**Kick-off: pneumatic shaker conveyor for press tools**

A supplier of standard units to toolmakers wants an air-driven shaker conveyor. It carries slugs and stampings out of a press tool on a tray that moves slowly forward and snaps back, leaving the parts further on. Toolmakers bolt it into their own tools and often fit their own tray.

**Duty**
- 10 kg on the carriage, of which the tray may be 3 kg.
- 25 mm stroke, 120 strokes a minute, on filtered, oiled air at 4 to 6 bar. Two shifts, five days a week.
- Level, or uphill to 8 degrees, with oily parts.
- Air only, no electrics. It must start from any position when the air comes on.
- The operator can set the rate without opening the unit.

**Fitting in**
- Four M8 screws on 115 x 105 mm into a flat plate.
- Tray fixing: six M6, in two rows 58 mm apart, at pitches of 67 and 60 mm.
- Air connection G1/4, ISO 228.
- Space, including all movement but not the hose: 280 long, 140 wide, 70 mm high with a standard tray.
- At most 3.5 kg with that tray.

**Surroundings**
- Inside the press guard, among oil and slugs. Oily exhaust must not blow over the parts.
- At most 75 dB(A) at 1 m.
- Toolrooms change the seals themselves, with hand tools.

**Business**
- 600 a year. Works cost aim: 450 euros, with tray.
- We are a general machine builder's shop with sheet metal, welding, turning, milling and printing. Foundries, moulders, forges, stampers, grinders, heat treaters, spring makers and platers are within reach.

The designer's answer:

**1. Leaving the parts behind**

On the return, the tray must accelerate faster than friction can drag the parts along: 0.3 x 9.81 = 2.9 m/s² for dry steel. I estimate 1.3 kg for the carriage and 45 N of seal friction, both to be tested.

- Return, with a 3 kg tray and 7 kg of parts: 4.3 x 2.9 + 21 N of drag + 45 = 78 N at the very least.
- Forward, uphill: 11.3 x 9.81 x sin 8° + 45 = 60 N.

Both must hold at 4 bar.

**2. One push always on, a larger one switched**

A 20 mm ram under constant supply pressure pushes the carriage forward. A 32 mm piston at the other end throws it back when its cylinder is filled.

- The ram gives 314 mm² x 0.4 MPa = 126 N. A 16 mm ram would give 80 N, too near 60.
- The piston less the ram has 490 mm²: 196 N at 4 bar, 294 N at 6. At 4 bar that leaves (196 - 66) / 4.3 = 30 m/s². A 25 mm piston would leave 71 N, below the 78 N needed.
- A spring for the forward push would see 120 x 60 x 16 x 250 = 29 million strokes a year, and its force would change along the stroke.
- A bought compact cylinder of this bore is about 47 mm square. With 23 mm of rails, spacers and tray above it, the 70 mm is used up.

**3. A valve that cannot rest half way**

The carriage moves forward at about 55 mm/s. A spool pushed by it directly would creep through its 3 mm and could stall between ports. So the carriage only switches pilot air, and the pilot air moves the spool.

- Two 6 mm trip rods on the port plate slide through seals in the body. Flutes in the forward rod let supply air onto the spool 1.5 mm before the forward end. Flutes in the return rod release it 11 mm before the rear end, so the supply shuts before the stop.
- Pilot force at 4 bar is 50 mm² x 0.4 = 20 N, against a spring of at most 6.3 N.
- With no pilot air the spring sets "forward", which is how the unit starts.
- The spool runs without seals in a brass sleeve honed to it. The sleeve's two 1.6 mm holes limit the return to an estimated 1 m/s at 6 bar.

**4. Bringing air to the ram**

Air enters through a brass boss and the hollow ram. The boss has to hold the ram to its plate anyway, so the inlet needs no further piece. A port in the body's side would keep the hose still, but its air would have to be led past the guide and trip holes to the ram chamber. The price of the inlet through the ram is a hose that moves with the carriage and needs a loop.

**5. Guiding a tray that sits above the push**

The tray floor is 33 mm above the ram's axis, so the rear stop tips the carriage. I estimate that 4.3 kg arrives at 0.83 m/s and the buffers give 1.4 mm: 2 x 1.48 J / 0.0014 m = 2.1 kN, or 490 m/s².

- Tipping moment, with 0.7 kg of rails 24.5 mm above the axis: (3 x 0.033 + 0.7 x 0.0245) x 490 = 57 N·m. Over 186 mm and two rods this is 150 N at each rod end. A load at the tray's end adds 55 N.
- At the rear end the far plate stands 41 mm outside the bushes: 205 x 41 / 97 mm³ = 87 MPa in a 10 mm hardened rod.
- Four sintered bronze bushes are 123 mm apart, middle to middle. A standard ball bush is 19 mm across and would leave 0.2 mm to the M35 gland thread; the 16 mm bronze flange leaves 1.7 mm. Bronze also costs less.
- The near rod locates the carriage. The rear rod's recesses are slots with 0.3 mm of float each way, so it takes the pitch of the bushes. The ram and piston rod have 20.5 mm gland bores and do not guide.

**6. Stopping without metal on metal**

Three hard rubber rings, 30 x 19 x 4 mm, end the stroke: one in front of the piston, two behind it for the harder blow. The 2.1 kN passes through the piston rod's M6 screw at 2,100 / 20.1 mm² = 104 MPa, and through the M10 x 1 stud at its 8.4 mm relief at 38 MPa. If the rails pass their whole 1.8 kN to the far plate, 21.5 mm above the axis, it bends at 39 N·m / 640 mm³ = 61 MPa beside the rod's recess.

**7. Setting the rate and losing the oil**

The cylinder vents through a needle with a 0.5 mm pitch, reached from the rear side and locked by a nut. It is set 0.4 mm open. The exhaust drops through a sintered silencer in the underside and leaves by a groove at the rear edge, taking the oil with it. The back of the piston breathes through a second silencer in the near side.

**8. One block for cylinders, valve and guides**

The body is 6061, 145 x 125 x 40 mm, milled from flat bar. A casting would need all the same bores machined and a tool paid for by 600 units a year, so the cost aim decides for bar. Each passage is drilled from a room it serves, so there are no plugs to fit. The piston seal slides on the bare aluminium bore; its wear is to be tested. Round the cylinder's bore the wall is thinnest under the top groove, at 3 mm: 0.6 x 16 / 3 = 3.2 MPa.

**9. A carriage that takes anyone's tray**

Two 8 mm aluminium plates and two steel rails form a frame round the body. Steel gives durable M6 threads for tray changes and costs about 0.4 kg of moving mass. The standard tray is 1.2 mm sheet with dimples that sink the screw heads, so parts slide over them.

**Making**
- Milled: body, plates, rails.
- Turned: glands, caps, piston, spacers, boss, valve sleeve, throttle parts.
- Turned, ground and chromed: ram, piston rod, trip rods, in stainless 303. The spool is 420, hardened and ground.
- Guide rods: hardened shaft, faced, tapped and ground.
- Tray: punched, dimpled, bent, powder coated.
- Rubber rings and pad: die-cut. Valve spring: coiled.
- Bought: bushes, silencers, seals, wipers, guide tape, O-rings, screws, nuts, washers.

**Assembly**
1. Press bushes, wipers, silencers and throttle seat into the body.
2. Fit needle and bush, then the lock nut.
3. Build the valve on the bench, push it in, close its cap.
4. Fit the trip glands and ram gland, each with its seals.
5. Join piston and rod, add seal, guide tape and buffers, slide in, close the end cap.
6. Slide in the guide rods. Add the port plate with ram, boss and trip rods, then the far plate. Tighten the rear rod's screw in each plate last, with that plate run up to the body.
7. Fit the rails, set the trip points and rate, then fit spacers and tray.

For service, glands and caps unscrew by slots or pin holes; their thread locker is low strength.

**Check**
- 10 kg, 3 kg tray, 4 to 6 bar: forces met, 126 N forward against 60 and 196 N back against 78 at 4 bar.
- 25 mm stroke: met, 3 + 22 mm between the buffers' free faces; their give adds a little.
- 120 strokes a minute, two-shift life, start from any position: to be tested. The rod screw's fatigue, under 2.1 kN 29 million times a year, has to be worked out first, with the preload that keeps part of this load off it.
- Level: the tray draws back at up to 30 m/s² at 4 bar, above the 2.9 needed; the feed with oily parts is to be tested.
- 8 degrees uphill: missed with oily parts. A load slides by itself below a friction of tan 8° = 0.14; I estimate that at 0.17 the full load still slips back unless the rate is cut to about 90. The tray's floor must get low cross steps, steep on their forward side, to hold the parts; their height and spacing have to be found in tests with oily slugs, and the tray will cost more. The spacing must stay below the 25 mm stroke, or no part gets past the next step.
- No electrics, rate set from outside: met.
- M8 on 115 x 105 mm, M6 in rows 58 mm apart at 67 and 60 mm, G1/4: met as drawn; the standard tray overhangs the M8 heads, so it goes on after bolting down.
- Space: met, 246 x 125 x 63 mm of 280 x 140 x 70.
- Mass: met, 3.1 kg estimated, of 3.5.
- Oil and slugs: every rod has a wiper; whether slugs jam between plates and body must be tried before release.
- Exhaust away from the parts: met for the cylinder; the near-side breather still moves 490 mm² x 25 mm = 12 cm³ a stroke, sideways below the tray. If tests find its oil on the parts, it must open into the base instead.
- 75 dB(A): to be tested. Rubber stops and silencers serve it.
- Seals by hand tools: met. The guide wipers are pressed in, but their seats leave 4.5 - 1.5 = 3 mm above the bush flanges, just their height, so a hook pulls the old ones and a flat block taps new ones home.
- 450 euros: not costed; material, machining and assembly at 600 a year have to be priced before release. Bar stock, unplugged passages and bronze bushes serve it.

A danger I don't accept: the port plate closes to 3 mm from the body, so the unit must stay behind the guard. The instructions packed with each unit must demand this, and also that opening the guard shuts off the air and vents the hose before a hand gets in. Release waits for the stepped tray, which the model below still lacks.

Weak spots still open: the hose flexes at every stroke, so a hose and loop for 29 million bends a year must be specified; the boss has only 1.4 mm of wall round the end of its port thread, so its stress from tightening the fitting has to be worked out; without air only seal friction holds the carriage, and the estimated 45 N falls when the seals lose their pressure, so it must be tested against 11.3 x 9.81 x sin 8° = 15 N.

design.py (build123d, millimetres) builds the pieces and their assembly, and ends with product, the parts list, where each made piece names the folder of its shop programs. Its other words: bodies: what moves as one, the first standing still; joins: how the copies of a body hold; joints: a tree, each at 0 in the pose drawn; after: joints that move first; holds_by: the pair that keeps a setting, or hand, or load; flexible: thin and springy; stops: copies that meet at the end of a range; springs: their two ends; order: each copy with the way it comes from, and how far; show: about six seconds of the product at work; comes_out: pulls right out; carries: the load of its use; yearly: how many are made in a year; spec: the ratings, loads, sizes and flows of such a product; drives: what moves each axis; tools: tool points with their payload. Part 1 of 2:

FILE: design.py
"""Pneumatic shaker conveyor for press tools: 10 kg, 25 mm of stroke, 120 strokes a minute at 4 to 6 bar.

Air enters through the hollow ram, which always pushes the carriage forward (-x). A larger piston at the
far end throws it back when the spool valve fills its cylinder; the cylinder then vents through the
throttle, and the ram moves the tray slowly forward again. The forward trip rod lets pilot air onto the
spool. The return trip rod lets it off again, so that the supply shuts shortly before the rear buffers.
The exhaust leaves downward, through grooves in the base, and takes oil and water with it.

The unit is bolted down with four M8 and runs behind the press's guard: the port plate closes to 3 mm.
"""
import math
from collections import namedtuple

from build123d import *


Groove = namedtuple("Groove", "d z width")  # diameter of its floor, where it starts, width
Thread = namedtuple("Thread", "d pitch drill")
Slot = namedtuple("Slot", "width depth")
Flats = namedtuple("Flats", "across z width")  # for a spanner

M4, M6 = Thread(4, 0.7, 3.3), Thread(6, 1, 5)
M5_FINE, M10_FINE, M15_FINE = Thread(5, 0.5, 4.5), Thread(10, 1, 9), Thread(15, 1, 14)
M16_FINE, M22_FINE, M35_FINE = Thread(16, 1, 15), Thread(22, 1, 21), Thread(35, 1.5, 33.5)
G_QUARTER = Thread(13.16, 1.337, 11.8)  # air port G1/4, ISO 228
EDGE = 0.5  # broken edges and small lead-ins
THREAD_LEAD = 0.7  # chamfer at the start of a thread
SLIP = 0.1  # play of a spigot that only carries a seal
FIT = 0.04  # play of a pilot
CORD, CORD_GROOVE, CORD_DEPTH = 1.5, 2, 1.2  # the small O-rings and their grooves

FORWARD_END, REAR_END = -3, 22
STROKE = REAR_END - FORWARD_END

# Body
BODY_L, BODY_W, BODY_H = 145, 80, 40
BASE_W, FLANGE_H, FLANGE_CHAMFER, FLANGE_FILLET = 125, 20, 1, 1
BASE_HOLE_D, BASE_PITCH_X, BASE_PITCH_Y = 9, 115, 105
BASE_CBORE_D, BASE_CBORE_DEPTH = 14, 9  # for ISO 4762 M8
TOP_GROOVE, TOP_GROOVE_GAP = Slot(6, 1), 16  # the groove ends so far from the valve
END = BODY_L / 2
AXIS_Z = BODY_H / 2
ROD_Y, GUIDE_RISE, TRIP_RISE = 26, 8, 8.5
GUIDES = [(-ROD_Y, GUIDE_RISE), (ROD_Y, -GUIDE_RISE)]  # y and z from the axis: near rod, rear rod
TRIPS = [(ROD_Y, TRIP_RISE), (-ROD_Y, -TRIP_RISE)]  # forward trip, return trip
VALVE_X = -12
BREATHER_Z = 31  # the opening in the near side
SILENCER_D, SILENCER_H, SILENCER_DEPTH, SILENCER_PORT = 10, 3, 6.5, 7
SILENCER_PORT_DEPTH, SILENCER_PRESS = 11, 0.1

# End plates, rails and tray
PLATE_T, PLATE_SPAN, PLATE_FLOOR_GAP, PLATE_CORNER = 8, 186, 1, 1
PORT_GAP = 25
PORT_PLATE_X = -END - PORT_GAP  # inner faces
FAR_PLATE_X = PORT_PLATE_X + PLATE_SPAN
RECESS = 1.5  # the rods stand in recesses of the plates
M6_CLEAR, M6_SINK, M6_HEAD = 6.6, 14, 13.44  # ISO 10642 M6
SUNK = (M6_SINK - M6_HEAD) / 2
ROD_SCREW_L, ROD_TAP, ROD_DRILL = 16, 12.5, 15.5
SPOT_FACE_D, SPOT_FACE_DEPTH = 14, 1.2  # for the ISO 7380 M6 of the guide rods, whose flat bearing face leaves the rod where it lies
GUIDE_FLOAT = 0.3  # the rear rod's recesses are slots, so much longer each way along the line between the rods
GUIDE_LINE = math.degrees(math.atan2(-GUIDE_RISE, ROD_Y))
RAIL_L, RAIL_W, RAIL_T, RAIL_GAP, RAIL_OVERHANG = 216, 25, 8, 0.5, 6
RAIL_X, RAIL_Y, RAIL_Z = PORT_PLATE_X - PLATE_T - RAIL_OVERHANG, (BODY_W - RAIL_W) / 2, BODY_H + RAIL_GAP
RAIL_TOP = RAIL_Z + RAIL_T
RAIL_NOTCH = Slot(PLATE_T + 0.1, 1)  # takes the end plate
PLATE_TOP = RAIL_Z + RAIL_NOTCH.depth
PLATE_STATIONS = [PORT_PLATE_X - PLATE_T / 2 - RAIL_X, FAR_PLATE_X + PLATE_T / 2 - RAIL_X]  # along the rail
RAIL_SCREW_PITCH, RAIL_SCREW_L = 15, 10
M4_CLEAR, M4_CBORE_D, M4_CBORE_DEPTH = 4.5, 7.5, 4.4
PLATE_TAP, PLATE_DRILL = 9, 11.2
RAIL_SCREW_YS = [side * RAIL_Y + k * RAIL_SCREW_PITCH / 2 for side in (-1, 1) for k in (-1, 1)]
TRAY_ROWS, TRAY_FIRST, TRAY_PITCHES = 58, 57, (67, 60)
TRAY_STATIONS = [TRAY_FIRST + sum(TRAY_PITCHES[:k]) for k in range(3)]
TRAY_HOLES = [(x, side * TRAY_ROWS / 2) for x in TRAY_STATIONS for side in (-1, 1)]
TRAY_L, TRAY_W, TRAY_H, TRAY_T, TRAY_BEND_R, TRAY_SCREW_L = 215, 101, 10.5, 1.2, 1, 12
DIMPLE_HOLE = 7.4
DIMPLE_H = (M6_SINK - DIMPLE_HOLE) / 2
SPACER_D, SPACER_H = 22, 4
TRAY_Z = RAIL_TOP + SPACER_H

# Guides
GUIDE_D, GUIDE_L = 10, PLATE_SPAN + 2 * RECESS
GUIDE_PLAY, GUIDE_ROOM = 0.05, 11  # the play is ground off the rods; between its bushes each runs free in a drilled hole
GUIDE_GROUND = GUIDE_D - GUIDE_PLAY
GUIDE_FLATS = Flats(9, GUIDE_L - 9, 6)  # at the far end, where the rod never reaches its wiper
BUSH_D, BUSH_L, BUSH_FLANGE_D, BUSH_FLANGE_H = 13, 16, 16, 1.5  # ISO 2795, pressed in on a sizing pin that leaves the bore at 10 H7
BUSH_PRESS, BUSH_BORE_DEPTH, GUIDE_WIPER_H = 0.03, 19.5, 3
BUSH_SEAT_D, BUSH_SEAT_DEPTH = BUSH_FLANGE_D, BUSH_FLANGE_H + GUIDE_WIPER_H

# Ram and port boss. Outlines are (diameter, z), or (diameter, z, chamfer)
ROD_D = 20
ROD_GROUND = ROD_D - 2 * FIT  # before chrome
ROD_LEAD_D, ROD_LEAD_L = 18.5, 2  # lead-in for the lips
RAM_L, RAM_BORE, RAM_TAP, RAM_DRILL = 49.5, 12, 12, 14
RAM_KEY_DEPTH = 8  # a 12 mm hex key in its inner end holds the ram against the boss
RAM_OUTLINE = [(ROD_GROUND, 0, 0.3), (ROD_GROUND, RAM_L - ROD_LEAD_L), (ROD_LEAD_D, RAM_L)]
CHAMBER_D, CHAMBER_DEPTH = 24, 48
BOSS_H, BOSS_HOLE = 7, 16.2
BOSS_THREAD, BOSS_L, BOSS_KEY, BOSS_NOSE_BORE, BOSS_NOSE_DEPTH = (12, 24), 35.5, 6, 7, 7
PORT_TAP, PORT_DRILL = 11, 13.5
BOSS_OUTLINE = [(ROD_D, 0, EDGE), (ROD_D, BOSS_H), (M16_FINE.d, BOSS_H), (M16_FINE.d, BOSS_THREAD[1], THREAD_LEAD),
                (RAM_BORE - SLIP, BOSS_THREAD[1]), (RAM_BORE - SLIP, BOSS_L, EDGE)]
BOSS_GROOVE = Groove(RAM_BORE - 2 * CORD_DEPTH, 31.5, CORD_GROOVE)
BOSS_X = PORT_PLATE_X - PLATE_T - BOSS_H

# Ram gland and end cap
BORE_D, BORE_DEPTH = 32, 62.5  # the cylinder
GLAND_TAP, GLAND_DRILL, GLAND_DEPTH = 11, 13.3, 20.5
END_CAP_TAP, END_CAP_DRILL = 12, 19.5  # the breather opens into this wider part, clear of the piston seal
SEAL_LEAD = 30  # degrees of the lead-ins that seals pass
GLAND_L, GLAND_THREAD_L, GLAND_THREAD_LEAD, GLAND_BORE = 20.3, 8.5, 1, 20.5  # the bore is wide, since the guide rods guide
GLAND_OUTLINE = [(M35_FINE.d, 0, GLAND_THREAD_LEAD), (M35_FINE.d, GLAND_THREAD_L, GLAND_THREAD_LEAD),
                 (BORE_D - SLIP, GLAND_THREAD_L), (BORE_D - SLIP, GLAND_L, EDGE)]
GLAND_GROOVE = Groove(BORE_D - 2 * CORD_DEPTH, 16.3, CORD_GROOVE)
WIPER_WINDOW, WIPER_GROOVE, ROD_SEAL_GROOVE = 23, Groove(26, 2.8, 3.6), Groove(26, 11.5, 4.5)
GLAND_SLOT = Slot(4, 1.8)
GLAND_X = -END + GLAND_DEPTH - GLAND_L
COLLAR_D, COLLAR_H, END_CAP_L = 38, 5, 14.5
END_CAP_OUTLINE = [(COLLAR_D, 0, EDGE), (COLLAR_D, COLLAR_H), (M35_FINE.d, COLLAR_H), (M35_FINE.d, END_CAP_L, GLAND_THREAD_LEAD)]
RELIEF_DEPTH, RELIEF_W = 0.8, 2  # behind threads of pitch 1
END_CAP_RELIEF = Groove(32.7, COLLAR_H, 2.5)
BORE_FLOOR_X = END - BORE_DEPTH
LIP_ROOM_D, LIP_ROOM_DEPTH = 25, 3  # in the cylinder's floor, for the piston's lip
POCKET_D, POCKET_DEPTH, POCKET_DROP = 12, 1.5, 9.5  # leads the air round the front buffer

# Piston
BUFFER_D, BUFFER_BORE, BUFFER_T = 30, 19, 4  # one in front, behind a lip; two at the back, which take the blow of the return
PISTON_D, PISTON_L, LIP_D, LIP_L = 31.5, 16, 24, 2
PISTON_END = PISTON_L + BUFFER_T + LIP_L
PISTON_X = BORE_FLOOR_X - FORWARD_END + BUFFER_T + PISTON_L  # its back
PISTON_OUTLINE = [(PISTON_D, 0, 0.3), (PISTON_D, PISTON_L, 0.3), (LIP_D, PISTON_L), (LIP_D, PISTON_END, 1)]
BUFFER_GROOVE = Groove(ROD_D, PISTON_L, BUFFER_T)
PIN_HOLE_D, PIN_HOLE_PITCH, PIN_HOLE_DEPTH = 3.5, 14, 4  # for a pin driver
RING_W, RING_T, RING_PLAY = 4, 1.5, 0.2
RING_GROOVE, PISTON_SEAL_GROOVE = Groove(BORE_D - 2 * RING_T - RING_PLAY, 4.9, RING_W + SLIP), Groove(24, 10.5, 3.5)
PILOT_D, PILOT_L, STUD_L, PISTON_TAP, PISTON_DRILL = 12, 2, 14, 15.5, 17.2
PISTON_ROD_L = FAR_PLATE_X + RECESS - PISTON_X
PISTON_ROD_OUTLINE = [(ROD_LEAD_D, 0), (ROD_GROUND, ROD_LEAD_L), (ROD_GROUND, PISTON_ROD_L, 0.3), (PILOT_D - FIT, PISTON_ROD_L),
                      (PILOT_D - FIT, PISTON_ROD_L + PILOT_L, 0.3), (M10_FINE.d, PISTON_ROD_L + PILOT_L), (M10_FINE.d, PISTON_ROD_L + STUD_L, THREAD_LEAD)]
STUD_RELIEF = Groove(M10_FINE.d - 2 * RELIEF_DEPTH, PISTON_ROD_L + PILOT_L, RELIEF_W)
PISTON_ROD_FLATS = Flats(17, 2.5, 6)  # where the rod never reaches its wiper

# Trip valves. Each gland carries all its seals and screws out as one; depths are from the body's face
TRIP_D, TRIP_BORE, TRIP_ROOM = 6, 13, 6.6
TRIP_TAP, TRIP_DRILL, TRIP_PORT_DEPTH, TRIP_BORE_DEPTH, TRIP_ROOM_DEPTH = 9.5, 11.5, 28, 36.5, 67
TRIP_GLAND_L, TRIP_GLAND_THREAD_L, TRIP_GLAND_SLOT, TRIP_GLAND_HOLE = 36.3, 7.5, Slot(2, 1.3), 2.5
TRIP_GLAND_X, TRIP_PORT_X = TRIP_BORE_DEPTH - TRIP_GLAND_L - END, TRIP_PORT_DEPTH - END
TRIP_GLAND_OUTLINE = [(M15_FINE.d, 0, THREAD_LEAD), (M15_FINE.d, TRIP_GLAND_THREAD_L, THREAD_LEAD),
                      (TRIP_BORE - SLIP, TRIP_GLAND_THREAD_L), (TRIP_BORE - SLIP, TRIP_GLAND_L, 0.3)]
TRIP_PORT_Z, TRIP_PORT_W, TRIP_RING_PITCH = TRIP_PORT_X - TRIP_GLAND_X, 3.5, 8
TRIP_PORT_GROOVE = Groove(TRIP_BORE - 2 * CORD_DEPTH, TRIP_PORT_Z - TRIP_PORT_W / 2, TRIP_PORT_W)
TRIP_RING_GROOVES = [Groove(TRIP_PORT_GROOVE.d, TRIP_PORT_Z + (side * TRIP_RING_PITCH - CORD_GROOVE) / 2, CORD_GROOVE) for side in (-1, 1)]
TRIP_WIPER_WINDOW, TRIP_WIPER_GROOVE = 8, Groove(10, 2.2, 3.2)
TRIP_SEAL_D, TRIP_SEAL_W = 10.9, 2.2  # the housing of a PTFE slipper seal for a 6 mm rod, which bears a gap of 0.4 a side
TRIP_SEAL_X = TRIP_BORE_DEPTH - TRIP_SEAL_W / 2 - END

# Trip rods. They keep their full diameter under the seal, and the air passes it in four narrow flutes
STUD_OUT, TRIP_THREAD_L = 11, 20
TRIP_X = PORT_PLATE_X - PLATE_T - STUD_OUT
WASHER_T = 1.6  # ISO 7089 M6
TRIP_L, TRIP_GROUND, TRIP_LEAD_D, TRIP_LEAD_L = 85, TRIP_D - FIT, 5.2, 1.5  # the tip clears its room's floor with the rod turned in; ground before chrome
TRIP_OUTLINE = [(TRIP_D, 0, THREAD_LEAD), (TRIP_D, TRIP_THREAD_L), (TRIP_GROUND, TRIP_THREAD_L), (TRIP_GROUND, TRIP_L - TRIP_LEAD_L), (TRIP_LEAD_D, TRIP_L)]
TRIP_SLOT = Slot(1, 1.2)  # a driver in it sets the rod and holds it against its nut
FLUTE, FLUTE_COUNT, FLUTE_SAW = Slot(1, 1), 4, 12  # their ends run out on the saw's arc
FLUTE_RUN_OUT = math.sqrt(FLUTE.depth * (FLUTE_SAW - FLUTE.depth))
FORWARD_TRIP_AT, RETURN_TRIP_AT, RETURN_FLUTE_L = -1.5, 11, 16  # the stroke at which the flutes begin to bridge the seal
FORWARD_FLUTE_Z = TRIP_SEAL_X - TRIP_SEAL_W / 2 - FORWARD_TRIP_AT - TRIP_X
RETURN_FLUTE_Z = TRIP_SEAL_X + TRIP_SEAL_W / 2 - RETURN_TRIP_AT - TRIP_X
FORWARD_FLUTES = (FORWARD_FLUTE_Z + FLUTE_RUN_OUT, TRIP_L)  # at full depth, from and to
RETURN_FLUTES = (RETURN_FLUTE_Z - RETURN_FLUTE_L + FLUTE_RUN_OUT, RETURN_FLUTE_Z - FLUTE_RUN_OUT)

# Spool valve; heights are above the base
VALVE_BORE, VALVE_FLOOR, VALVE_ROOM_Z, VALVE_TRAVEL = 14, 2.5, 32.5, 3
SUPPLY_Z, PORT_PITCH, PORT_GROOVE_W = 12, 7.5, 3.5
WORK_Z, VENT_Z, PILOT_Z = SUPPLY_Z + PORT_PITCH, SUPPLY_Z + 2 * PORT_PITCH, 36.2
UNDERCUT, UNDERCUT_W = 0.8, 3.5  # the bores are so much wider at each port, with sloping flanks, so that no O-ring is cut
UNDERCUT_FLANK = UNDERCUT / 2 / math.tan(math.radians(SEAL_LEAD))
CRESCENT_D, CRESCENT_SHIFT, CRESCENT_W = 13, 4, 3  # widens the vent port on one side until it opens into the throttle's bore
BUMPER_D, BUMPER_T, BUMPER_GRIP = 12, 2, 0.1  # the spool lands on a rubber ring below, which also grips the foot of the spring
PAD_D, PAD_SQUEEZE = 15, 0.3  # and on a rubber pad above, through which the cap holds the sleeve down
PAD_Z = BODY_H - BUMPER_T
SLEEVE_RING_ZS = [SUPPLY_Z + (k - 0.5) * PORT_PITCH for k in range(4)]
SLEEVE_L, SLEEVE_SHOULDER, SLEEVE_NECK, SLEEVE_BORE = PAD_Z + PAD_SQUEEZE - VALVE_FLOOR, 30.5, 12, 8
SLEEVE_OUTLINE = [(VALVE_BORE - SLIP, 0, 0.3), (VALVE_BORE - SLIP, SLEEVE_SHOULDER), (SLEEVE_NECK, SLEEVE_SHOULDER), (SLEEVE_NECK, SLEEVE_L, 0.3)]
SLEEVE_GROOVES = [Groove(VALVE_BORE - 2 * CORD_DEPTH, z - VALVE_FLOOR - width / 2, width)
                  for zs, width in ((SLEEVE_RING_ZS, CORD_GROOVE), ((SUPPLY_Z, WORK_Z, VENT_Z), PORT_GROOVE_W)) for z in zs]
SLEEVE_HOLES = [(3, SUPPLY_Z), (1.6, WORK_Z), (3, VENT_Z), (2, PILOT_Z)]  # the small pair holds the return to 0.7 m/s at 4 bar and 1 m/s at 6
SPOOL_Z = VALVE_FLOOR + BUMPER_T + VALVE_TRAVEL
SPOOL_D, SPOOL_LANDS_L, SPOOL_PIP_D, SPOOL_L = SLEEVE_BORE - 0.01, 27.5, 5, PAD_Z - SPOOL_Z  # ground; the sleeve is honed to it, and they stay a pair
SPOOL_OUTLINE = [(SPOOL_D, 0, 0.15), (SPOOL_D, SPOOL_LANDS_L, 0.3), (SPOOL_PIP_D, SPOOL_LANDS_L, EDGE), (SPOOL_PIP_D, SPOOL_L, 0.3)]
SPOOL_WAIST = Groove(5, SUPPLY_Z + VALVE_TRAVEL - SPOOL_Z, 2 * PORT_PITCH - VALVE_TRAVEL)
SPOOL_CUP_D, SPOOL_CUP_DEPTH, SPOOL_CUP_FLOOR = 6.3, 6.5, 5.5
SPOOL_CUP_CORNER = (SPOOL_CUP_D - SPOOL_CUP_FLOOR) / 2  # chamfered; the spring centres itself on it
SPOOL_CUP = [(SPOOL_CUP_D + 0.3, 0), (SPOOL_CUP_D, 0.15), (SPOOL_CUP_D, SPOOL_CUP_DEPTH - SPOOL_CUP_CORNER), (SPOOL_CUP_FLOOR, SPOOL_CUP_DEPTH)]
SPRING_D, SPRING_WIRE, SPRING_COILS, SPRING_FREE = 6, 0.6, 8, 15.3  # 3.6 to 6.3 N, 270 to 470 MPa
SPRING_FITTED = SPOOL_Z + SPOOL_CUP_DEPTH - (SPRING_D - SPOOL_CUP_FLOOR) / 2 - VALVE_FLOOR
SPRING_VENT_D = 2.5

# Valve cap
CAP_D, CAP_H, CAP_CHAMFER, CAP_HOLE_D, CAP_HOLE_PITCH, CAP_HOLE_DEPTH = 28, 6.5, 2, 7, 15, 4
CAP_L, CAP_CUP_D, CAP_TAP, CAP_SEAT_D = 11.5, PAD_D, 6, 25.5
CAP_OUTLINE = [(CAP_D, 0, CAP_CHAMFER), (CAP_D, CAP_H), (M22_FINE.d, CAP_H), (M22_FINE.d, CAP_L, THREAD_LEAD)]
CAP_RELIEF = Groove(M22_FINE.d - 2 * RELIEF_DEPTH, CAP_H, 1.5)

# Throttle, in the rear side; depths are from that side
THROTTLE_X, THROTTLE_Z = 1, AXIS_Z + GUIDE_RISE
THROTTLE_WELL_D, THROTTLE_WELL, THROTTLE_TAP, THROTTLE_DRILL, THROTTLE_BORE, THROTTLE_DEPTH = 13.5, 9, 18, 19.5, 7, 44
THROTTLE_HEAD_D, THROTTLE_HEAD_H, THROTTLE_BUSH_L, THROTTLE_SLOT = 13, 2.5, 10, Slot(1.5, 1.2)
THROTTLE_BUSH_OUTLINE = [(THROTTLE_HEAD_D, 0, 0.3), (THROTTLE_HEAD_D, THROTTLE_HEAD_H), (M10_FINE.d, THROTTLE_HEAD_H), (M10_FINE.d, THROTTLE_BUSH_L, THREAD_LEAD)]
THROTTLE_RELIEF = Groove(M10_FINE.d - 2 * RELIEF_DEPTH, THROTTLE_HEAD_H, RELIEF_W)
THROTTLE_BUSH_Y = BODY_W / 2 - THROTTLE_WELL + THROTTLE_HEAD_H
SEAT_D, SEAT_L, SEAT_BORE, SEAT_PRESS = 6, 5, 2, 0.02  # H7/s6 in a step of its own; it passes the needle's bore untouched
SEAT_OUTLINE = [(SEAT_D + SEAT_PRESS, 0, 0.2), (SEAT_D + SEAT_PRESS, SEAT_L, 0.6)]
SEAT_Y, SEAT_DEPTH = BODY_W / 2 - THROTTLE_DEPTH, THROTTLE_DEPTH + SEAT_L
NEEDLE_LIFT, NEEDLE_SET = 3, 0.4  # as set, 120 strokes a minute and 3 m/min; four turns open, about 360 and 11 to 12 m/min under load
NEEDLE_THREAD_L, NEEDLE_HEAD_END, NEEDLE_STEM_D, NEEDLE_STEM_END, NEEDLE_L = 16.5, 27, 3.5, 40.4, 43.4
NEEDLE_CONE = (2.2, 1.2)
NEEDLE_OUTLINE = [(M5_FINE.d, 0, 0.4), (M5_FINE.d, NEEDLE_THREAD_L), (THROTTLE_BORE - SLIP, NEEDLE_THREAD_L), (THROTTLE_BORE - SLIP, NEEDLE_HEAD_END, EDGE),
                  (NEEDLE_STEM_D, NEEDLE_HEAD_END), (NEEDLE_STEM_D, NEEDLE_STEM_END), (NEEDLE_CONE[0], NEEDLE_STEM_END), (NEEDLE_CONE[1], NEEDLE_L)]
NEEDLE_RELIEF, NEEDLE_GROOVE, NEEDLE_SLOT = Groove(4.2, NEEDLE_THREAD_L - RELIEF_W, RELIEF_W), Groove(THROTTLE_BORE - 2 * CORD_DEPTH, 23, CORD_GROOVE), Slot(1, 1.2)
NEEDLE_Y = THROTTLE_BUSH_Y - THROTTLE_BUSH_L - NEEDLE_LIFT + NEEDLE_SET + NEEDLE_THREAD_L

# Grooves in the base, from each outlet to the rear edge: the throttle's, the return trip's and the spring room's
EXHAUST_Y = -15
BASE_GROOVES = [(THROTTLE_X, EXHAUST_Y, Slot(8, 1.5)), (TRIP_PORT_X, -ROD_Y, Slot(8, 1.5)), (VALVE_X, 0, Slot(4, 1))]

# Air passages of the body: mouth, direction, diameter, depth. Each is drilled from a room that it serves, so none needs a plug
Passage = namedtuple("Passage", "at along d depth")
MAIN_HOLE, PILOT_HOLE, RUN_UP = 3.3, 2.5, 4


def sloping(start, along, depth):
    return Passage(tuple(start - along * RUN_UP), tuple(along), PILOT_HOLE, depth + RUN_UP)


def pilot_passage(y, slope, depth):
    """A hole that slopes outward from this place on the floor under the valve cap; it is drilled through the cap's opening."""
    along = Vector(0, math.copysign(math.cos(math.radians(slope)), y), -math.sin(math.radians(slope)))
    return sloping(Vector(VALVE_X, y, VALVE_ROOM_Z), along, depth)


def rod_passage(x, d, spot, slope, depth):
    """A hole from the wall of a bore on the axis toward the rod at this spot, so many degrees off +x; it is drilled through that bore's mouth."""
    outward = Vector(0, *spot).normalized()
    along = Vector(math.cos(math.radians(slope)), 0, 0) + outward * math.sin(math.radians(slope))
    return sloping(Vector(x, 0, AXIS_Z) + outward * d / 2, along, depth)


PASSAGES = [
    Passage((-END + CHAMBER_DEPTH, 0, SUPPLY_Z), (1, 0, 0), MAIN_HOLE, 8),  # supply to the valve
    Passage((BORE_FLOOR_X - LIP_ROOM_DEPTH, 0, WORK_Z), (-1, 0, 0), MAIN_HOLE, 14),  # valve to the cylinder
    Passage((THROTTLE_X, BODY_W / 2 - SEAT_DEPTH, THROTTLE_Z), (0, -1, 0), MAIN_HOLE, 8),  # from the throttle
    Passage((THROTTLE_X, EXHAUST_Y, SILENCER_DEPTH), (0, 0, 1), PILOT_HOLE, THROTTLE_Z - SILENCER_DEPTH),  # and down to its silencer
    rod_passage(-51.5, CHAMBER_D, TRIPS[0], 50, 13),  # supply to the forward trip
    pilot_passage(M22_FINE.drill / 2, 22, 15),  # from the forward trip
    pilot_passage(-9.3, 55, 25.5),  # to the return trip
    Passage((TRIP_PORT_X, -ROD_Y, 0), (0, 0, 1), MAIN_HOLE, 7),  # from the return trip
    rod_passage(55.3, M35_FINE.drill, GUIDES[0], 147, 12),  # the back of the piston breathes through the near guide's hole and the side opening
]


def corners(outline):
    """An outline with its chamfers drawn out, without the end points on the axis."""
    points, out = [(0, outline[0][1]), *outline, (0, outline[-1][1])], []
    for before, (d, z, *size), after in zip(points, points[1:], points[2:]):
        if not size:
            out.append((d, z))
            continue
        for other in (before, after):
            run = math.hypot((other[0] - d) / 2, other[1] - z)
            out.append((d + (other[0] - d) * size[0] / run, z + (other[1] - z) * size[0] / run))
    return out


def section(points):
    """The half section through these (diameter, z) points."""
    with BuildSketch(Plane.XZ) as sketch:
        with BuildLine():
            Polyline([(d / 2, z) for d, z in points], close=True)
        make_face()
    return sketch.sketch


def solid_section(outline):
    return section([(0, outline[0][1]), *corners(outline), (0, outline[-1][1])])


def cut_groove(groove, to_d):
    """A square groove from its floor to the given diameter."""
    far = groove.z + groove.width
    revolve(section([(groove.d, groove.z), (to_d, groove.z), (to_d, far), (groove.d, far)]), Axis.Z, mode=Mode.SUBTRACT)


def cut_bore(at, along, outline):
    """A stepped hole; its outline is (diameter, depth) from the mouth."""
    revolve(Plane(at, z_dir=along) * solid_section(outline), Axis(at, along), mode=Mode.SUBTRACT)


def cut_slot(slot, length):
    """A driver slot across the end at z = 0."""
    Box(length + 2, slot.width, slot.depth, align=(Align.CENTER, Align.CENTER, Align.MIN), mode=Mode.SUBTRACT)


def cut_flats(flats, d):
    """Two flats that face +y and -y."""
    with Locations((0, 0, flats.z)):
        with GridLocations(0, flats.across + d, 1, 2):
            Box(d, d, flats.width, align=(Align.CENTER, Align.CENTER, Align.MIN), mode=Mode.SUBTRACT)


def mouth(d, size=EDGE, depth=0):
    return [(d + 2 * size, depth), (d, depth + size)]


def drill_point(d, depth, to_d=0.01):
    """The end of a drilled hole, with the cone of a 118 degree drill."""
    return [(d, depth), (to_d, depth + (d - to_d) / 2 / math.tan(math.radians(59)))]


def lead_in(from_d, depth, to_d):
    return [(from_d, depth), (to_d, depth + (from_d - to_d) / 2 / math.tan(math.radians(SEAL_LEAD)))]


def undercut(d, depth):
    near, far = depth - UNDERCUT_W / 2, depth + UNDERCUT_W / 2
    return [(d, near - UNDERCUT_FLANK), (d + UNDERCUT, near), (d + UNDERCUT, far), (d, far + UNDERCUT_FLANK)]


def tapped(thread, tap_depth, start=0):
    """A thread at its major diameter, ending on the tap drill's diameter."""
    return [(thread.d, start), (thread.d, tap_depth), (thread.drill, tap_depth)]


def countersunk(hole_d, depth):
    return [(M6_SINK, 0), (hole_d, (M6_SINK - hole_d) / 2), (hole_d, depth)]


ORIGIN, UP, DOWN = (0, 0, 0), (0, 0, 1), (0, 0, -1)
GLAND_MOUTH = [*tapped(M35_FINE, GLAND_TAP), *lead_in(M35_FINE.drill, GLAND_DRILL, BORE_D)]
END_CAP_MOUTH = [*tapped(M35_FINE, END_CAP_TAP), *lead_in(M35_FINE.drill, END_CAP_DRILL, BORE_D)]
ROD_END_HOLE = [*tapped(M6, ROD_TAP), *drill_point(M6.drill, ROD_DRILL)]


def make_body():
    with BuildPart() as body:
        with BuildSketch(Plane.YZ) as tee:
            Rectangle(BASE_W, FLANGE_H, align=(Align.CENTER, Align.MIN))
            Rectangle(BODY_W, BODY_H, align=(Align.CENTER, Align.MIN))
            chamfer([v for v in tee.vertices() if abs(v.X) > BODY_W / 2 + 1 and v.Y > 1], FLANGE_CHAMFER)
            chamfer(tee.vertices().group_by(Axis.Y)[0] + tee.vertices().group_by(Axis.Y)[-1], EDGE)
            fillet([v for v in tee.vertices() if abs(v.X) < BODY_W / 2 + 1 and abs(v.Y - FLANGE_H) < 1], FLANGE_FILLET)
        extrude(amount=END, both=True)
        chamfer([edge for face in body.faces().filter_by(Axis.X) for edge in face.edges()], EDGE)
        for spot in GridLocations(BASE_PITCH_X, BASE_PITCH_Y, 2, 2).local_locations:
            cut_bore(spot.position + (0, 0, FLANGE_H), DOWN,
                     [*mouth(BASE_CBORE_D), (BASE_CBORE_D, BASE_CBORE_DEPTH), (BASE_HOLE_D, BASE_CBORE_DEPTH), (BASE_HOLE_D, FLANGE_H)])
        with BuildSketch(Plane.XY.offset(BODY_H)):
            for side in (-1, 1):
                with Locations((VALVE_X + side * (TOP_GROOVE_GAP + END), 0)):
                    SlotOverall(BODY_L, TOP_GROOVE.width)
        extrude(amount=-TOP_GROOVE.depth, mode=Mode.SUBTRACT)

        # Ram chamber and cylinder
        cut_bore((-END, 0, AXIS_Z), (1, 0, 0), [*GLAND_MOUTH, (BORE_D, GLAND_DEPTH), (CHAMBER_D, GLAND_DEPTH), (CHAMBER_D, CHAMBER_DEPTH)])
        cut_bore((END, 0, AXIS_Z), (-1, 0, 0), [*END_CAP_MOUTH, (BORE_D, BORE_DEPTH), (LIP_ROOM_D, BORE_DEPTH), (LIP_ROOM_D, BORE_DEPTH + LIP_ROOM_DEPTH)])
        cut_bore((BORE_FLOOR_X, 0, AXIS_Z - POCKET_DROP), (-1, 0, 0), [(POCKET_D, 0), (POCKET_D, POCKET_DEPTH)])

        # Guide holes, with a bored seat for a bush at each end
        seat = [*mouth(BUSH_SEAT_D, 0.3), (BUSH_SEAT_D, BUSH_SEAT_DEPTH), *mouth(BUSH_D, 0.3, BUSH_SEAT_DEPTH), (BUSH_D, BUSH_BORE_DEPTH), (GUIDE_ROOM, BUSH_BORE_DEPTH)]
        for y, rise in GUIDES:
            cut_bore((-END, y, AXIS_Z + rise), (1, 0, 0), seat + [(d, BODY_L - depth) for d, depth in reversed(seat)])

        # Trip valve bores
        for y, rise in TRIPS:
            cut_bore((-END, y, AXIS_Z + rise), (1, 0, 0),
                     [*tapped(M15_FINE, TRIP_TAP), *lead_in(M15_FINE.drill, TRIP_DRILL, TRIP_BORE), *undercut(TRIP_BORE, TRIP_PORT_DEPTH),
                      (TRIP_BORE, TRIP_BORE_DEPTH), (TRIP_ROOM, TRIP_BORE_DEPTH), (TRIP_ROOM, TRIP_ROOM_DEPTH)])

        # Valve bore, and the vent of its spring room
        room, floor = BODY_H - VALVE_ROOM_Z, BODY_H - VALVE_FLOOR
        cut_bore((VALVE_X, 0, BODY_H), DOWN,
                 [(CAP_SEAT_D, 0), (CAP_SEAT_D, CORD_DEPTH), *tapped(M22_FINE, CAP_TAP, CORD_DEPTH), (M22_FINE.drill, room),
                  *lead_in(VALVE_BORE + UNDERCUT, room, VALVE_BORE), *[point for z in (VENT_Z, WORK_Z, SUPPLY_Z) for point in undercut(VALVE_BORE, BODY_H - z)],
                  (VALVE_BORE, floor), (SPRING_VENT_D, floor), (SPRING_VENT_D, BODY_H)])
        with Locations((VALVE_X + CRESCENT_SHIFT, 0, VENT_Z)):
            Cylinder(CRESCENT_D / 2, CRESCENT_W, mode=Mode.SUBTRACT)

        # Throttle bore, silencer pockets and the grooves in the base
        cut_bore((THROTTLE_X, BODY_W / 2, THROTTLE_Z), (0, -1, 0),
                 [(THROTTLE_WELL_D, 0), (THROTTLE_WELL_D, THROTTLE_WELL), *tapped(M10_FINE, THROTTLE_TAP, THROTTLE_WELL),
                  *drill_point(M10_FINE.drill, THROTTLE_DRILL, THROTTLE_BORE), *drill_point(THROTTLE_BORE, THROTTLE_DEPTH, SEAT_D), (SEAT_D, SEAT_DEPTH)])
        pocket = [*mouth(SILENCER_D, 0.3), (SILENCER_D, SILENCER_DEPTH), (SILENCER_PORT, SILENCER_DEPTH), *drill_point(SILENCER_PORT, SILENCER_PORT_DEPTH)]
        cut_bore((VALVE_X, -BODY_W / 2, BREATHER_Z), (0, 1, 0), pocket)
        cut_bore((THROTTLE_X, EXHAUST_Y, 0), UP, pocket)
        for x, y, groove in BASE_GROOVES:
            with BuildSketch():
                SlotCenterPoint((x, BASE_W / 2), (x, y), groove.width)
            extrude(amount=groove.depth, mode=Mode.SUBTRACT)

        for way in PASSAGES:
            cut_bore(way.at, way.along, [(way.d, 0), *drill_point(way.d, way.depth)])
    return body.part


def plate_blank(way):
    """An end plate, with what both have. Its origin is the ram's axis on the inner face; way is outward along x."""
    with BuildPart() as plate:
        with BuildSketch(Plane.YZ) as outline:
            with Locations((0, PLATE_FLOOR_GAP - AXIS_Z)):
                Rectangle(BODY_W, PLATE_TOP - PLATE_FLOOR_GAP, align=(Align.CENTER, Align.MIN))
            fillet(outline.vertices().group_by(Axis.Y)[0], PLATE_CORNER)
        extrude(amount=way * PLATE_T)
        chamfer([edge for face in plate.faces().filter_by(Axis.X) for edge in face.edges()], EDGE)
        for y, rise in GUIDES:
            cut_bore((way * PLATE_T, y, rise), (-way, 0, 0), [(SPOT_FACE_D, 0), (SPOT_FACE_D, SPOT_FACE_DEPTH), (M6_CLEAR, SPOT_FACE_DEPTH), (M6_CLEAR, PLATE_T)])
        with BuildSketch(Plane.YZ):
            with Locations(GUIDES[0]):
                Circle(GUIDE_D / 2)
            with Locations(GUIDES[1]):
                SlotCenterToCenter(2 * GUIDE_FLOAT, GUIDE_D, rotation=GUIDE_LINE)
        extrude(amount=way * RECESS, mode=Mode.SUBTRACT)
        chamfer([edge for wire in plate.faces().filter_by(Axis.X).sort_by_distance(ORIGIN)[0].inner_wires() for edge in wire.edges()], 0.3)
        cut_bore(ORIGIN, (way, 0, 0), [*mouth(ROD_D, 0.3), (ROD_D, RECESS)])
        for y in RAIL_SCREW_YS:
            cut_bore((way * PLATE_T / 2, y, PLATE_TOP - AXIS_Z), DOWN, [*tapped(M4, PLATE_TAP), *drill_point(M4.drill, PLATE_DRILL)])
    return plate.part


def make_port_plate():
    with BuildPart() as plate:
        add(plate_blank(-1))
        with Locations(Plane.YZ):
            Hole(BOSS_HOLE / 2)
            with Locations(*TRIPS):
                Hole(M6.d / 2)
    return plate.part


def make_far_plate():
    with BuildPart() as plate:
        add(plate_blank(1))
        cut_bore((PLATE_T, 0, 0), (-1, 0, 0), countersunk(M6_CLEAR, PLATE_T))
    return plate.part


def make_rear_rail():
    with BuildPart() as rail:
        Box(RAIL_L, RAIL_W, RAIL_T, align=(Align.MIN, Align.CENTER, Align.MIN))
        chamfer(rail.faces().sort_by(Axis.Z)[-1].edges(), EDGE)
        with Locations(*[(x, 0) for x in PLATE_STATIONS]):
            Box(RAIL_NOTCH.width, RAIL_W, 2 * RAIL_NOTCH.depth, mode=Mode.SUBTRACT)
        with Locations(*[(x, 0, RAIL_T) for x in PLATE_STATIONS]):
            with GridLocations(0, RAIL_SCREW_PITCH, 1, 2):
                CounterBoreHole(M4_CLEAR / 2, M4_CBORE_D / 2, M4_CBORE_DEPTH)
        with Locations(*[(x, TRAY_ROWS / 2 - RAIL_Y) for x in TRAY_STATIONS]):
            Hole(M6.d / 2)
    return rail.part


def make_near_rail():
    with BuildPart() as rail:
        add(make_rear_rail())
        mirror(about=Plane.XZ, mode=Mode.REPLACE)
    return rail.part


def make_tray():
    with BuildPart() as tray:
        with BuildSketch(Plane.YZ.offset((RAIL_L - TRAY_L) / 2)):
            RectangleRounded(TRAY_W, 2 * TRAY_H, TRAY_BEND_R + TRAY_T, align=(Align.CENTER, Align.MIN))
            with Locations((0, TRAY_T)):
                RectangleRounded(TRAY_W - 2 * TRAY_T, 2 * TRAY_H, TRAY_BEND_R, align=(Align.CENTER, Align.MIN), mode=Mode.SUBTRACT)
            Rectangle(TRAY_W, 2 * TRAY_H, mode=Mode.INTERSECT)
        extrude(amount=TRAY_L)
        with Locations(*TRAY_HOLES):
            Cone(DIMPLE_HOLE / 2, M6_SINK / 2, DIMPLE_H, align=(Align.CENTER, Align.CENTER, Align.MAX))
        for x, y in TRAY_HOLES:
            cut_bore((x, y, TRAY_T), DOWN, countersunk(DIMPLE_HOLE, TRAY_T + DIMPLE_H))
    return tray.part


def make_spacer():
    with BuildPart() as spacer:
        Cylinder(SPACER_D / 2, SPACER_H, align=(Align.CENTER, Align.CENTER, Align.MIN))
        chamfer(spacer.edges().filter_by(GeomType.CIRCLE), 0.3)
        cut_bore((0, 0, SPACER_H), DOWN, countersunk(DIMPLE_HOLE, SPACER_H))
    return spacer.part


def make_guide_rod():
    with BuildPart() as rod:
        Cylinder(GUIDE_GROUND / 2, GUIDE_L, align=(Align.CENTER, Align.CENTER, Align.MIN))
        chamfer(rod.edges().filter_by(GeomType.CIRCLE), EDGE)
        cut_bore(ORIGIN, UP, ROD_END_HOLE)
        cut_bore((0, 0, GUIDE_L), DOWN, ROD_END_HOLE)
        cut_flats(GUIDE_FLATS, GUIDE_D)
    return rod.part


def make_ram():
    with BuildPart() as ram:
        revolve(solid_section(RAM_OUTLINE), Axis.Z)
        cut_bore(ORIGIN, UP, [*tapped(M16_FINE, RAM_TAP), *lead_in(M16_FINE.drill, RAM_DRILL, RAM_BORE), (RAM_BORE, RAM_L)])
        with BuildSketch(Plane.XY.offset(RAM_L)):
            RegularPolygon(RAM_BORE / 2, 6, major_radius=False)
        extrude(amount=-RAM_KEY_DEPTH, mode=Mode.SUBTRACT)
    return ram.part


def make_port_boss():
    with BuildPart() as boss:
        revolve(solid_section(BOSS_OUTLINE), Axis.Z)
        cut_groove(BOSS_GROOVE, ROD_D)
        cut_bore(ORIGIN, UP, [*tapped(G_QUARTER, PORT_TAP), *drill_point(G_QUARTER.drill, PORT_DRILL)])
        cut_bore((0, 0, BOSS_L), DOWN, [(BOSS_NOSE_BORE, 0), *drill_point(BOSS_NOSE_BORE, BOSS_NOSE_DEPTH)])
        with BuildSketch():
            RegularPolygon(BOSS_KEY / 2, 6, major_radius=False)  # for a 6 mm hex key; the air passes through it
        extrude(amount=BOSS_L, mode=Mode.SUBTRACT)
    return boss.part


def cut_wiper_seat(length):
    cut_bore(ORIGIN, UP, [*mouth(WIPER_WINDOW), (WIPER_WINDOW, WIPER_GROOVE.z), (GLAND_BORE, WIPER_GROOVE.z), (GLAND_BORE, length)])
    cut_groove(WIPER_GROOVE, ROD_D)


def make_ram_gland():
    with BuildPart() as gland:
        revolve(solid_section(GLAND_OUTLINE), Axis.Z)
        cut_groove(GLAND_GROOVE, M35_FINE.d)
        cut_wiper_seat(GLAND_L)
        cut_groove(ROD_SEAL_GROOVE, ROD_D)
        cut_slot(GLAND_SLOT, M35_FINE.d)
    return gland.part


def make_end_cap():
    with BuildPart() as cap:
        revolve(solid_section(END_CAP_OUTLINE), Axis.Z)
        cut_groove(END_CAP_RELIEF, COLLAR_D)
        cut_wiper_seat(END_CAP_L)
        cut_slot(GLAND_SLOT, COLLAR_D)
    return cap.part


def make_piston_rod():
    with BuildPart() as rod:
        revolve(solid_section(PISTON_ROD_OUTLINE), Axis.Z)
        cut_groove(STUD_RELIEF, PILOT_D)
        cut_bore(ORIGIN, UP, ROD_END_HOLE)
        cut_flats(PISTON_ROD_FLATS, ROD_D)
    return rod.part


def make_piston():
    with BuildPart() as piston:
        revolve(solid_section(PISTON_OUTLINE), Axis.Z)
        cut_groove(RING_GROOVE, BORE_D)
        cut_groove(PISTON_SEAL_GROOVE, BORE_D)
        cut_groove(BUFFER_GROOVE, BORE_D)
        pilot = PILOT_L + EDGE
        cut_bore(ORIGIN, UP, [*mouth(PILOT_D, 0.3), (PILOT_D, pilot), *tapped(M10_FINE, PISTON_TAP, pilot), (M10_FINE.drill, PISTON_DRILL)])
        with Locations((0, 0, PISTON_END)):
            with GridLocations(0, PIN_HOLE_PITCH, 1, 2):
                Hole(PIN_HOLE_D / 2, PIN_HOLE_DEPTH)
    return piston.part


def rubber_disc(d, thickness, bore=0):
    with BuildPart() as disc:
        with BuildSketch():
            Circle(d / 2)
            if bore:
                Circle(bore / 2, mode=Mode.SUBTRACT)
        extrude(amount=thickness)
    return disc.part


def make_buffer():
    return rubber_disc(BUFFER_D, BUFFER_T, BUFFER_BORE)


def make_spool_bumper():
    return rubber_disc(BUMPER_D + BUMPER_GRIP, BUMPER_T, SPRING_D - BUMPER_GRIP)


def make_spool_pad():
    return rubber_disc(PAD_D + BUMPER_GRIP, BUMPER_T)


def cross_hole(d, z):
    with Locations((0, 0, z)):
        Cylinder(d / 2, ROD_D, rotation=(0, 90, 0), mode=Mode.SUBTRACT)


def trip_rod(start, end):
    with BuildPart() as rod:
        revolve(solid_section(TRIP_OUTLINE), Axis.Z)
        cut_slot(TRIP_SLOT, TRIP_D)
        for k in range(FLUTE_COUNT):
            with BuildSketch(Plane.XZ.rotated((0, 0, k * 360 / FLUTE_COUNT))):
                with Locations(((TRIP_GROUND + FLUTE_SAW) / 2 - FLUTE.depth, (start + end) / 2)):
                    SlotCenterToCenter(end - start, FLUTE_SAW, rotation=90)
            extrude(amount=FLUTE.width / 2, both=True, mode=Mode.SUBTRACT)
    return rod.part


def make_forward_trip_rod():
    return trip_rod(*FORWARD_FLUTES)


def make_return_trip_rod():
    return trip_rod(*RETURN_FLUTES)


def make_trip_gland():
    with BuildPart() as gland:
        revolve(solid_section(TRIP_GLAND_OUTLINE), Axis.Z)
        for groove in (*TRIP_RING_GROOVES, TRIP_PORT_GROOVE):
            cut_groove(groove, M15_FINE.d)
        cut_bore(ORIGIN, UP, [*mouth(TRIP_WIPER_WINDOW, 0.3), (TRIP_WIPER_WINDOW, TRIP_WIPER_GROOVE.z), (TRIP_ROOM, TRIP_WIPER_GROOVE.z), (TRIP_ROOM, TRIP_GLAND_L)])
        cut_groove(TRIP_WIPER_GROOVE, TRIP_D)
        cut_bore((0, 0, TRIP_GLAND_L), DOWN, [*mouth(TRIP_SEAL_D, 0.2), (TRIP_SEAL_D, TRIP_SEAL_W)])
        cross_hole(TRIP_GLAND_HOLE, TRIP_PORT_Z)
        cut_slot(TRIP_GLAND_SLOT, M15_FINE.d)
    return gland.part


def make_valve_sleeve():
    with BuildPart() as sleeve:
        revolve(solid_section(SLEEVE_OUTLINE), Axis.Z)
        for groove in SLEEVE_GROOVES:
            cut_groove(groove, VALVE_BORE)
        cut_bore(ORIGIN, UP, [*mouth(BUMPER_D, 0.2), (BUMPER_D, BUMPER_T), (SLEEVE_BORE, BUMPER_T), (SLEEVE_BORE, SLEEVE_L)])
        cut_bore((0, 0, SLEEVE_L), DOWN, mouth(SLEEVE_BORE, 0.3))
        for d, z in SLEEVE_HOLES:
            cross_hole(d, z - VALVE_FLOOR)
    return sleeve.part


def make_spool():
    with BuildPart() as spool:
        revolve(solid_section(SPOOL_OUTLINE), Axis.Z)
        cut_groove(SPOOL_WAIST, SLEEVE_BORE)
        cut_bore(ORIGIN, UP, SPOOL_CUP)
    return spool.part


def make_valve_spring():
    with BuildPart() as spring:
        Cylinder(SPRING_D / 2, SPRING_FITTED, align=(Align.CENTER, Align.CENTER, Align.MIN))
        Hole(SPRING_D / 2 - SPRING_WIRE)
    return spring.part


def make_valve_cap():
    with BuildPart() as cap:
        revolve(solid_section(CAP_OUTLINE), Axis.Z)
        cut_groove(CAP_RELIEF, CAP_D)
        cut_bore((0, 0, CAP_L), DOWN, [*mouth(CAP_CUP_D), (CAP_CUP_D, CAP_L - CAP_H)])
        with GridLocations(0, CAP_HOLE_PITCH, 1, 2):  # for a pin driver
            Hole(CAP_HOLE_D / 2, CAP_HOLE_DEPTH)
    return cap.part


def make_throttle_bush():
    with BuildPart() as bush:
        revolve(solid_section(THROTTLE_BUSH_OUTLINE), Axis.Z)
        cut_groove(THROTTLE_RELIEF, THROTTLE_HEAD_D)
        Hole(M5_FINE.d / 2)
        cut_slot(THROTTLE_SLOT, THROTTLE_HEAD_D)
    return bush.part


def make_throttle_seat():
    with BuildPart() as seat:
        revolve(solid_section(SEAT_OUTLINE), Axis.Z)
        Hole(SEAT_BORE / 2)
    return seat.part


def make_needle():
    with BuildPart() as needle:
        revolve(solid_section(NEEDLE_OUTLINE), Axis.Z)
        cut_groove(NEEDLE_RELIEF, THROTTLE_BORE)
        cut_groove(NEEDLE_GROOVE, THROTTLE_BORE)
        cut_slot(NEEDLE_SLOT, M5_FINE.d)
    return needle.part


# Bought parts, to their catalogue sizes
def socket_screw(outline, key, depth):
    with BuildPart() as screw:
        revolve(solid_section(outline), Axis.Z)
        with BuildSketch(Plane.XY.offset(outline[0][1])):
            RegularPolygon(key / 2, 6, major_radius=False)
        extrude(amount=-depth, mode=Mode.SUBTRACT)
    return screw.part


def make_countersunk_screw(length):
    return socket_screw([(M6_HEAD, 0), (M6.d, (M6.d - M6_HEAD) / 2), (M6.d, -length, 0.6)], key=4, depth=2.6)


def make_rail_screw():
    return socket_screw([(7, 4, 0.4), (7, 0), (M4.d, 0), (M4.d, -RAIL_SCREW_L, 0.5)], key=3, depth=2.2)


def make_guide_screw():
    with BuildPart() as screw:
        with BuildSketch(Plane.XZ):
            with BuildLine():
                Polyline((2.1, 3.3), (0, 3.3), (0, -ROD_SCREW_L), (2.4, -ROD_SCREW_L), (M6.d / 2, 0.6 - ROD_SCREW_L), (M6.d / 2, 0), (5.25, 0), (5.25, 0.5))
                RadiusArc((5.25, 0.5), (2.1, 3.3), -5.6)
            make_face()
        revolve(axis=Axis.Z)
        with BuildSketch(Plane.XY.offset(3.3)):
            RegularPolygon(2, 6, major_radius=False)
        extrude(amount=-2.1, mode=Mode.SUBTRACT)
    return screw.part


def make_trip_nut():
    with BuildPart() as nut:
        with BuildSketch():
            RegularPolygon(5, 6, major_radius=False)
        extrude(amount=5.2)
        revolve(solid_section([(10, 0), (11.6, 0.6), (11.6, 4.6), (10, 5.2)]), Axis.Z, mode=Mode.INTERSECT)
        revolve(solid_section([(9.4, 5.2), (9.4, 7, 0.7)]), Axis.Z)
        Hole(M6.d / 2)
    return nut.part


def make_washer():
    with BuildPart() as washer:
        Cylinder(6, WASHER_T, align=(Align.CENTER, Align.CENTER, Align.MIN))
        Hole(3.2)
    return washer.part


def make_lock_nut():
    with BuildPart() as nut:
        with BuildSketch():
            RegularPolygon(4, 6, major_radius=False)
        extrude(amount=2.5)
        revolve(solid_section([(8, 0), (9.4, 0.5), (9.4, 2), (8, 2.5)]), Axis.Z, mode=Mode.INTERSECT)
        Hole(M5_FINE.d / 2)
    return nut.part


def make_o_ring(bore, cord=CORD):
    with BuildPart() as ring:
        Torus((bore + cord) / 2, cord / 2)
    return ring.part


def turned_ring(points):
    with BuildPart() as ring:
        revolve(section(points), Axis.Z)
    return ring.part


def make_bush():
    bore, outer, flange = GUIDE_D, BUSH_D + BUSH_PRESS, BUSH_FLANGE_D - 2 * SLIP
    return turned_ring([(bore + 0.6, 0), (flange, 0), (flange, BUSH_FLANGE_H), (outer, BUSH_FLANGE_H), (outer, BUSH_L - EDGE),
                        (outer - 0.6, BUSH_L), (bore + 0.6, BUSH_L), (bore, BUSH_L - 0.3), (bore, 0.3)])


def make_silencer():
    with BuildPart() as disc:
        revolve(solid_section([(SILENCER_D + SILENCER_PRESS, 0), (SILENCER_D + SILENCER_PRESS, SILENCER_H, 0.3)]), Axis.Z)
    return disc.part

def make_rod_seal():
    return turned_ring([(20.3, 0), (25.8, 0), (26.5, 3.6), (25.2, 4), (23, 1.8), (20.8, 4), (19.5, 3.6)])


def make_piston_seal():
    return turned_ring([(24.2, 0), (31.6, 0), (32.7, 2.9), (31.2, 3.25), (28, 1.5), (24.8, 3.25), (23.4, 2.9)])


def make_wiper():
    return turned_ring([(26, 3.5), (26, 0), (22.6, 0), (20.4, -1.6), (19.5, -1.4), (21, 1), (21, 3.5)])


def make_guide_wiper():
    return turned_ring([(16.3, 0.3), (12.6, 0.3), (10.4, 0), (9.6, 0.2), (11, 2), (11, GUIDE_WIPER_H), (16.3, GUIDE_WIPER_H)])


def make_trip_wiper():
    return turned_ring([(9.9, 0), (10.3, 2.8), (9.2, 3), (8, 1.6), (6.6, 3), (5.6, 2.8), (6.5, 0.6), (5.7, -1), (6.4, -1.2), (7.8, 0)])


def make_trip_seal():
    return turned_ring([(6.4, -1), (7.9, -1), (7.9, 1), (6.4, 1), (TRIP_GROUND, 0.7), (TRIP_GROUND, -0.7)])


def make_guide_ring():
    with BuildPart() as ring:
        outer = BORE_D - RING_PLAY
        revolve(section([(RING_GROOVE.d, 0), (outer, 0), (outer, RING_W), (RING_GROOVE.d, RING_W)]), Axis.Z, revolution_arc=355)
    return ring.part


def place(at, along):
    """A turned piece at this point, with its z along this direction."""
    return Location(Plane(at, x_dir=(1, 0, 0) if along[0] == 0 else (0, 1, 0), z_dir=along))


def on_axis(x, way=1, spot=(0, 0)):
    return place((x, spot[0], AXIS_Z + spot[1]), (way, 0, 0))


def in_valve(z, way=1):
    return place((VALVE_X, 0, z), (0, 0, way))


def in_throttle(y, way=-1):
    return place((THROTTLE_X, y, THROTTLE_Z), (0, way, 0))


def middle(groove):
    return groove.z + groove.width / 2


if __name__ == "__main__":
    bush, silencer, wiper, buffer, spacer = make_bush(), make_silencer(), make_wiper(), make_buffer(), make_spacer()
    guide_rod, trip_gland, trip_nut, washer, rail_screw = make_guide_rod(), make_trip_gland(), make_trip_nut(), make_washer(), make_rail_screw()
    guide_screw, tray_screw, sleeve_ring, guide_wiper = make_guide_screw(), make_countersunk_screw(TRAY_SCREW_L), make_o_ring(11), make_guide_wiper()
    trip_seal, trip_ring, trip_gland_ring, trip_wiper = make_trip_seal(), make_o_ring(7.65, 1.78), make_o_ring(10.5), make_trip_wiper()
    bush_x, silencer_sunk = END - GUIDE_WIPER_H, SILENCER_DEPTH - SILENCER_H
    assembly = Compound(children=[
        Location() * make_body(),  # Body-1
        *[on_axis(-way * bush_x, way, spot) * bush for way in (1, -1) for spot in GUIDES],  # Guide bush
        *[on_axis(-way * END, way, spot) * guide_wiper for way in (1, -1) for spot in GUIDES],  # Guide wiper
        place((VALVE_X, silencer_sunk - BODY_W / 2, BREATHER_Z), (0, 1, 0)) * silencer,  # Silencer-1
        place((THROTTLE_X, EXHAUST_Y, silencer_sunk), UP) * silencer,  # Silencer-2
        on_axis(GLAND_X) * make_ram_gland(),  # Ram gland-1
        on_axis(GLAND_X + middle(GLAND_GROOVE)) * make_o_ring(29),  # Gland O-ring-1
        on_axis(GLAND_X + ROD_SEAL_GROOVE.z) * make_rod_seal(),  # Ram seal-1
        on_axis(GLAND_X + WIPER_GROOVE.z) * wiper,  # Wiper-1
        on_axis(END + COLLAR_H, -1) * make_end_cap(),  # End cap-1
        on_axis(END + COLLAR_H - WIPER_GROOVE.z, -1) * wiper,  # Wiper-2
        *[on_axis(TRIP_GLAND_X, 1, spot) * trip_gland for spot in TRIPS],  # Trip gland
        *[on_axis(TRIP_GLAND_X + middle(groove), 1, spot) * trip_gland_ring for groove in TRIP_RING_GROOVES for spot in TRIPS],  # Trip gland O-ring
        *[on_axis(TRIP_GLAND_X + TRIP_WIPER_GROOVE.z, 1, spot) * trip_wiper for spot in TRIPS],  # Trip wiper
        *[on_axis(TRIP_SEAL_X, 1, spot) * trip_seal for spot in TRIPS],  # Trip seal
        *[on_axis(TRIP_SEAL_X, 1, spot) * trip_ring for spot in TRIPS],  # Trip O-ring
        in_valve(VALVE_FLOOR) * make_valve_sleeve(),  # Valve sleeve-1
        *[in_valve(z) * sleeve_ring for z in SLEEVE_RING_ZS],  # Sleeve O-ring
        in_valve(SPOOL_Z) * make_spool(),  # Spool-1
        in_valve(VALVE_FLOOR) * make_valve_spring(),  # Valve spring-1
        in_valve(VALVE_FLOOR) * make_spool_bumper(),  # Spool bumper-1
        in_valve(PAD_Z) * make_spool_pad(),  # Spool pad-1
        in_valve(BODY_H + CAP_H, -1) * make_valve_cap(),  # Valve cap-1
        in_valve(BODY_H - CORD_DEPTH / 2) * make_o_ring(22),  # Cap O-ring-1
        in_throttle(SEAT_Y) * make_throttle_seat(),  # Throttle seat-1
        in_throttle(THROTTLE_BUSH_Y) * make_throttle_bush(),  # Throttle bush-1
        in_throttle(NEEDLE_Y) * make_needle(),  # Needle-1
        in_throttle(NEEDLE_Y - middle(NEEDLE_GROOVE)) * make_o_ring(4.5),  # Needle O-ring-1
        in_throttle(THROTTLE_BUSH_Y, 1) * make_lock_nut(),  # Lock nut-1
        Location((PORT_PLATE_X, 0, AXIS_Z)) * make_port_plate(),  # Port plate-1
        Location((FAR_PLATE_X, 0, AXIS_Z)) * make_far_plate(),  # Far plate-1
        *[on_axis(PORT_PLATE_X - RECESS, 1, spot) * guide_rod for spot in GUIDES],  # Guide rod
        *[on_axis(x + way * (PLATE_T - SPOT_FACE_DEPTH), way, spot) * guide_screw for x, way in ((PORT_PLATE_X, -1), (FAR_PLATE_X, 1)) for spot in GUIDES],  # Guide screw
        on_axis(FAR_PLATE_X + PLATE_T - SUNK) * make_countersunk_screw(ROD_SCREW_L),  # Rod screw-1
        on_axis(PORT_PLATE_X - RECESS) * make_ram(),  # Ram-1
        on_axis(BOSS_X) * make_port_boss(),  # Port boss-1
        on_axis(BOSS_X + middle(BOSS_GROOVE)) * make_o_ring(9.5),  # Boss O-ring-1
        on_axis(TRIP_X, 1, TRIPS[0]) * make_forward_trip_rod(),  # Forward trip rod-1
        on_axis(TRIP_X, 1, TRIPS[1]) * make_return_trip_rod(),  # Return trip rod-1
        *[on_axis(PORT_PLATE_X - PLATE_T, -1, spot) * washer for spot in TRIPS],  # Washer
        *[on_axis(PORT_PLATE_X - PLATE_T - WASHER_T, -1, spot) * trip_nut for spot in TRIPS],  # Trip nut
        on_axis(FAR_PLATE_X + RECESS, -1) * make_piston_rod(),  # Piston rod-1
        on_axis(PISTON_X, -1) * make_piston(),  # Piston-1
        on_axis(PISTON_X - PISTON_SEAL_GROOVE.z, -1) * make_piston_seal(),  # Piston seal-1
        on_axis(PISTON_X - RING_GROOVE.z, -1) * make_guide_ring(),  # Guide ring-1
        on_axis(PISTON_X - PISTON_L, -1) * buffer,  # Buffer-1
        on_axis(PISTON_X) * buffer,  # Buffer-2
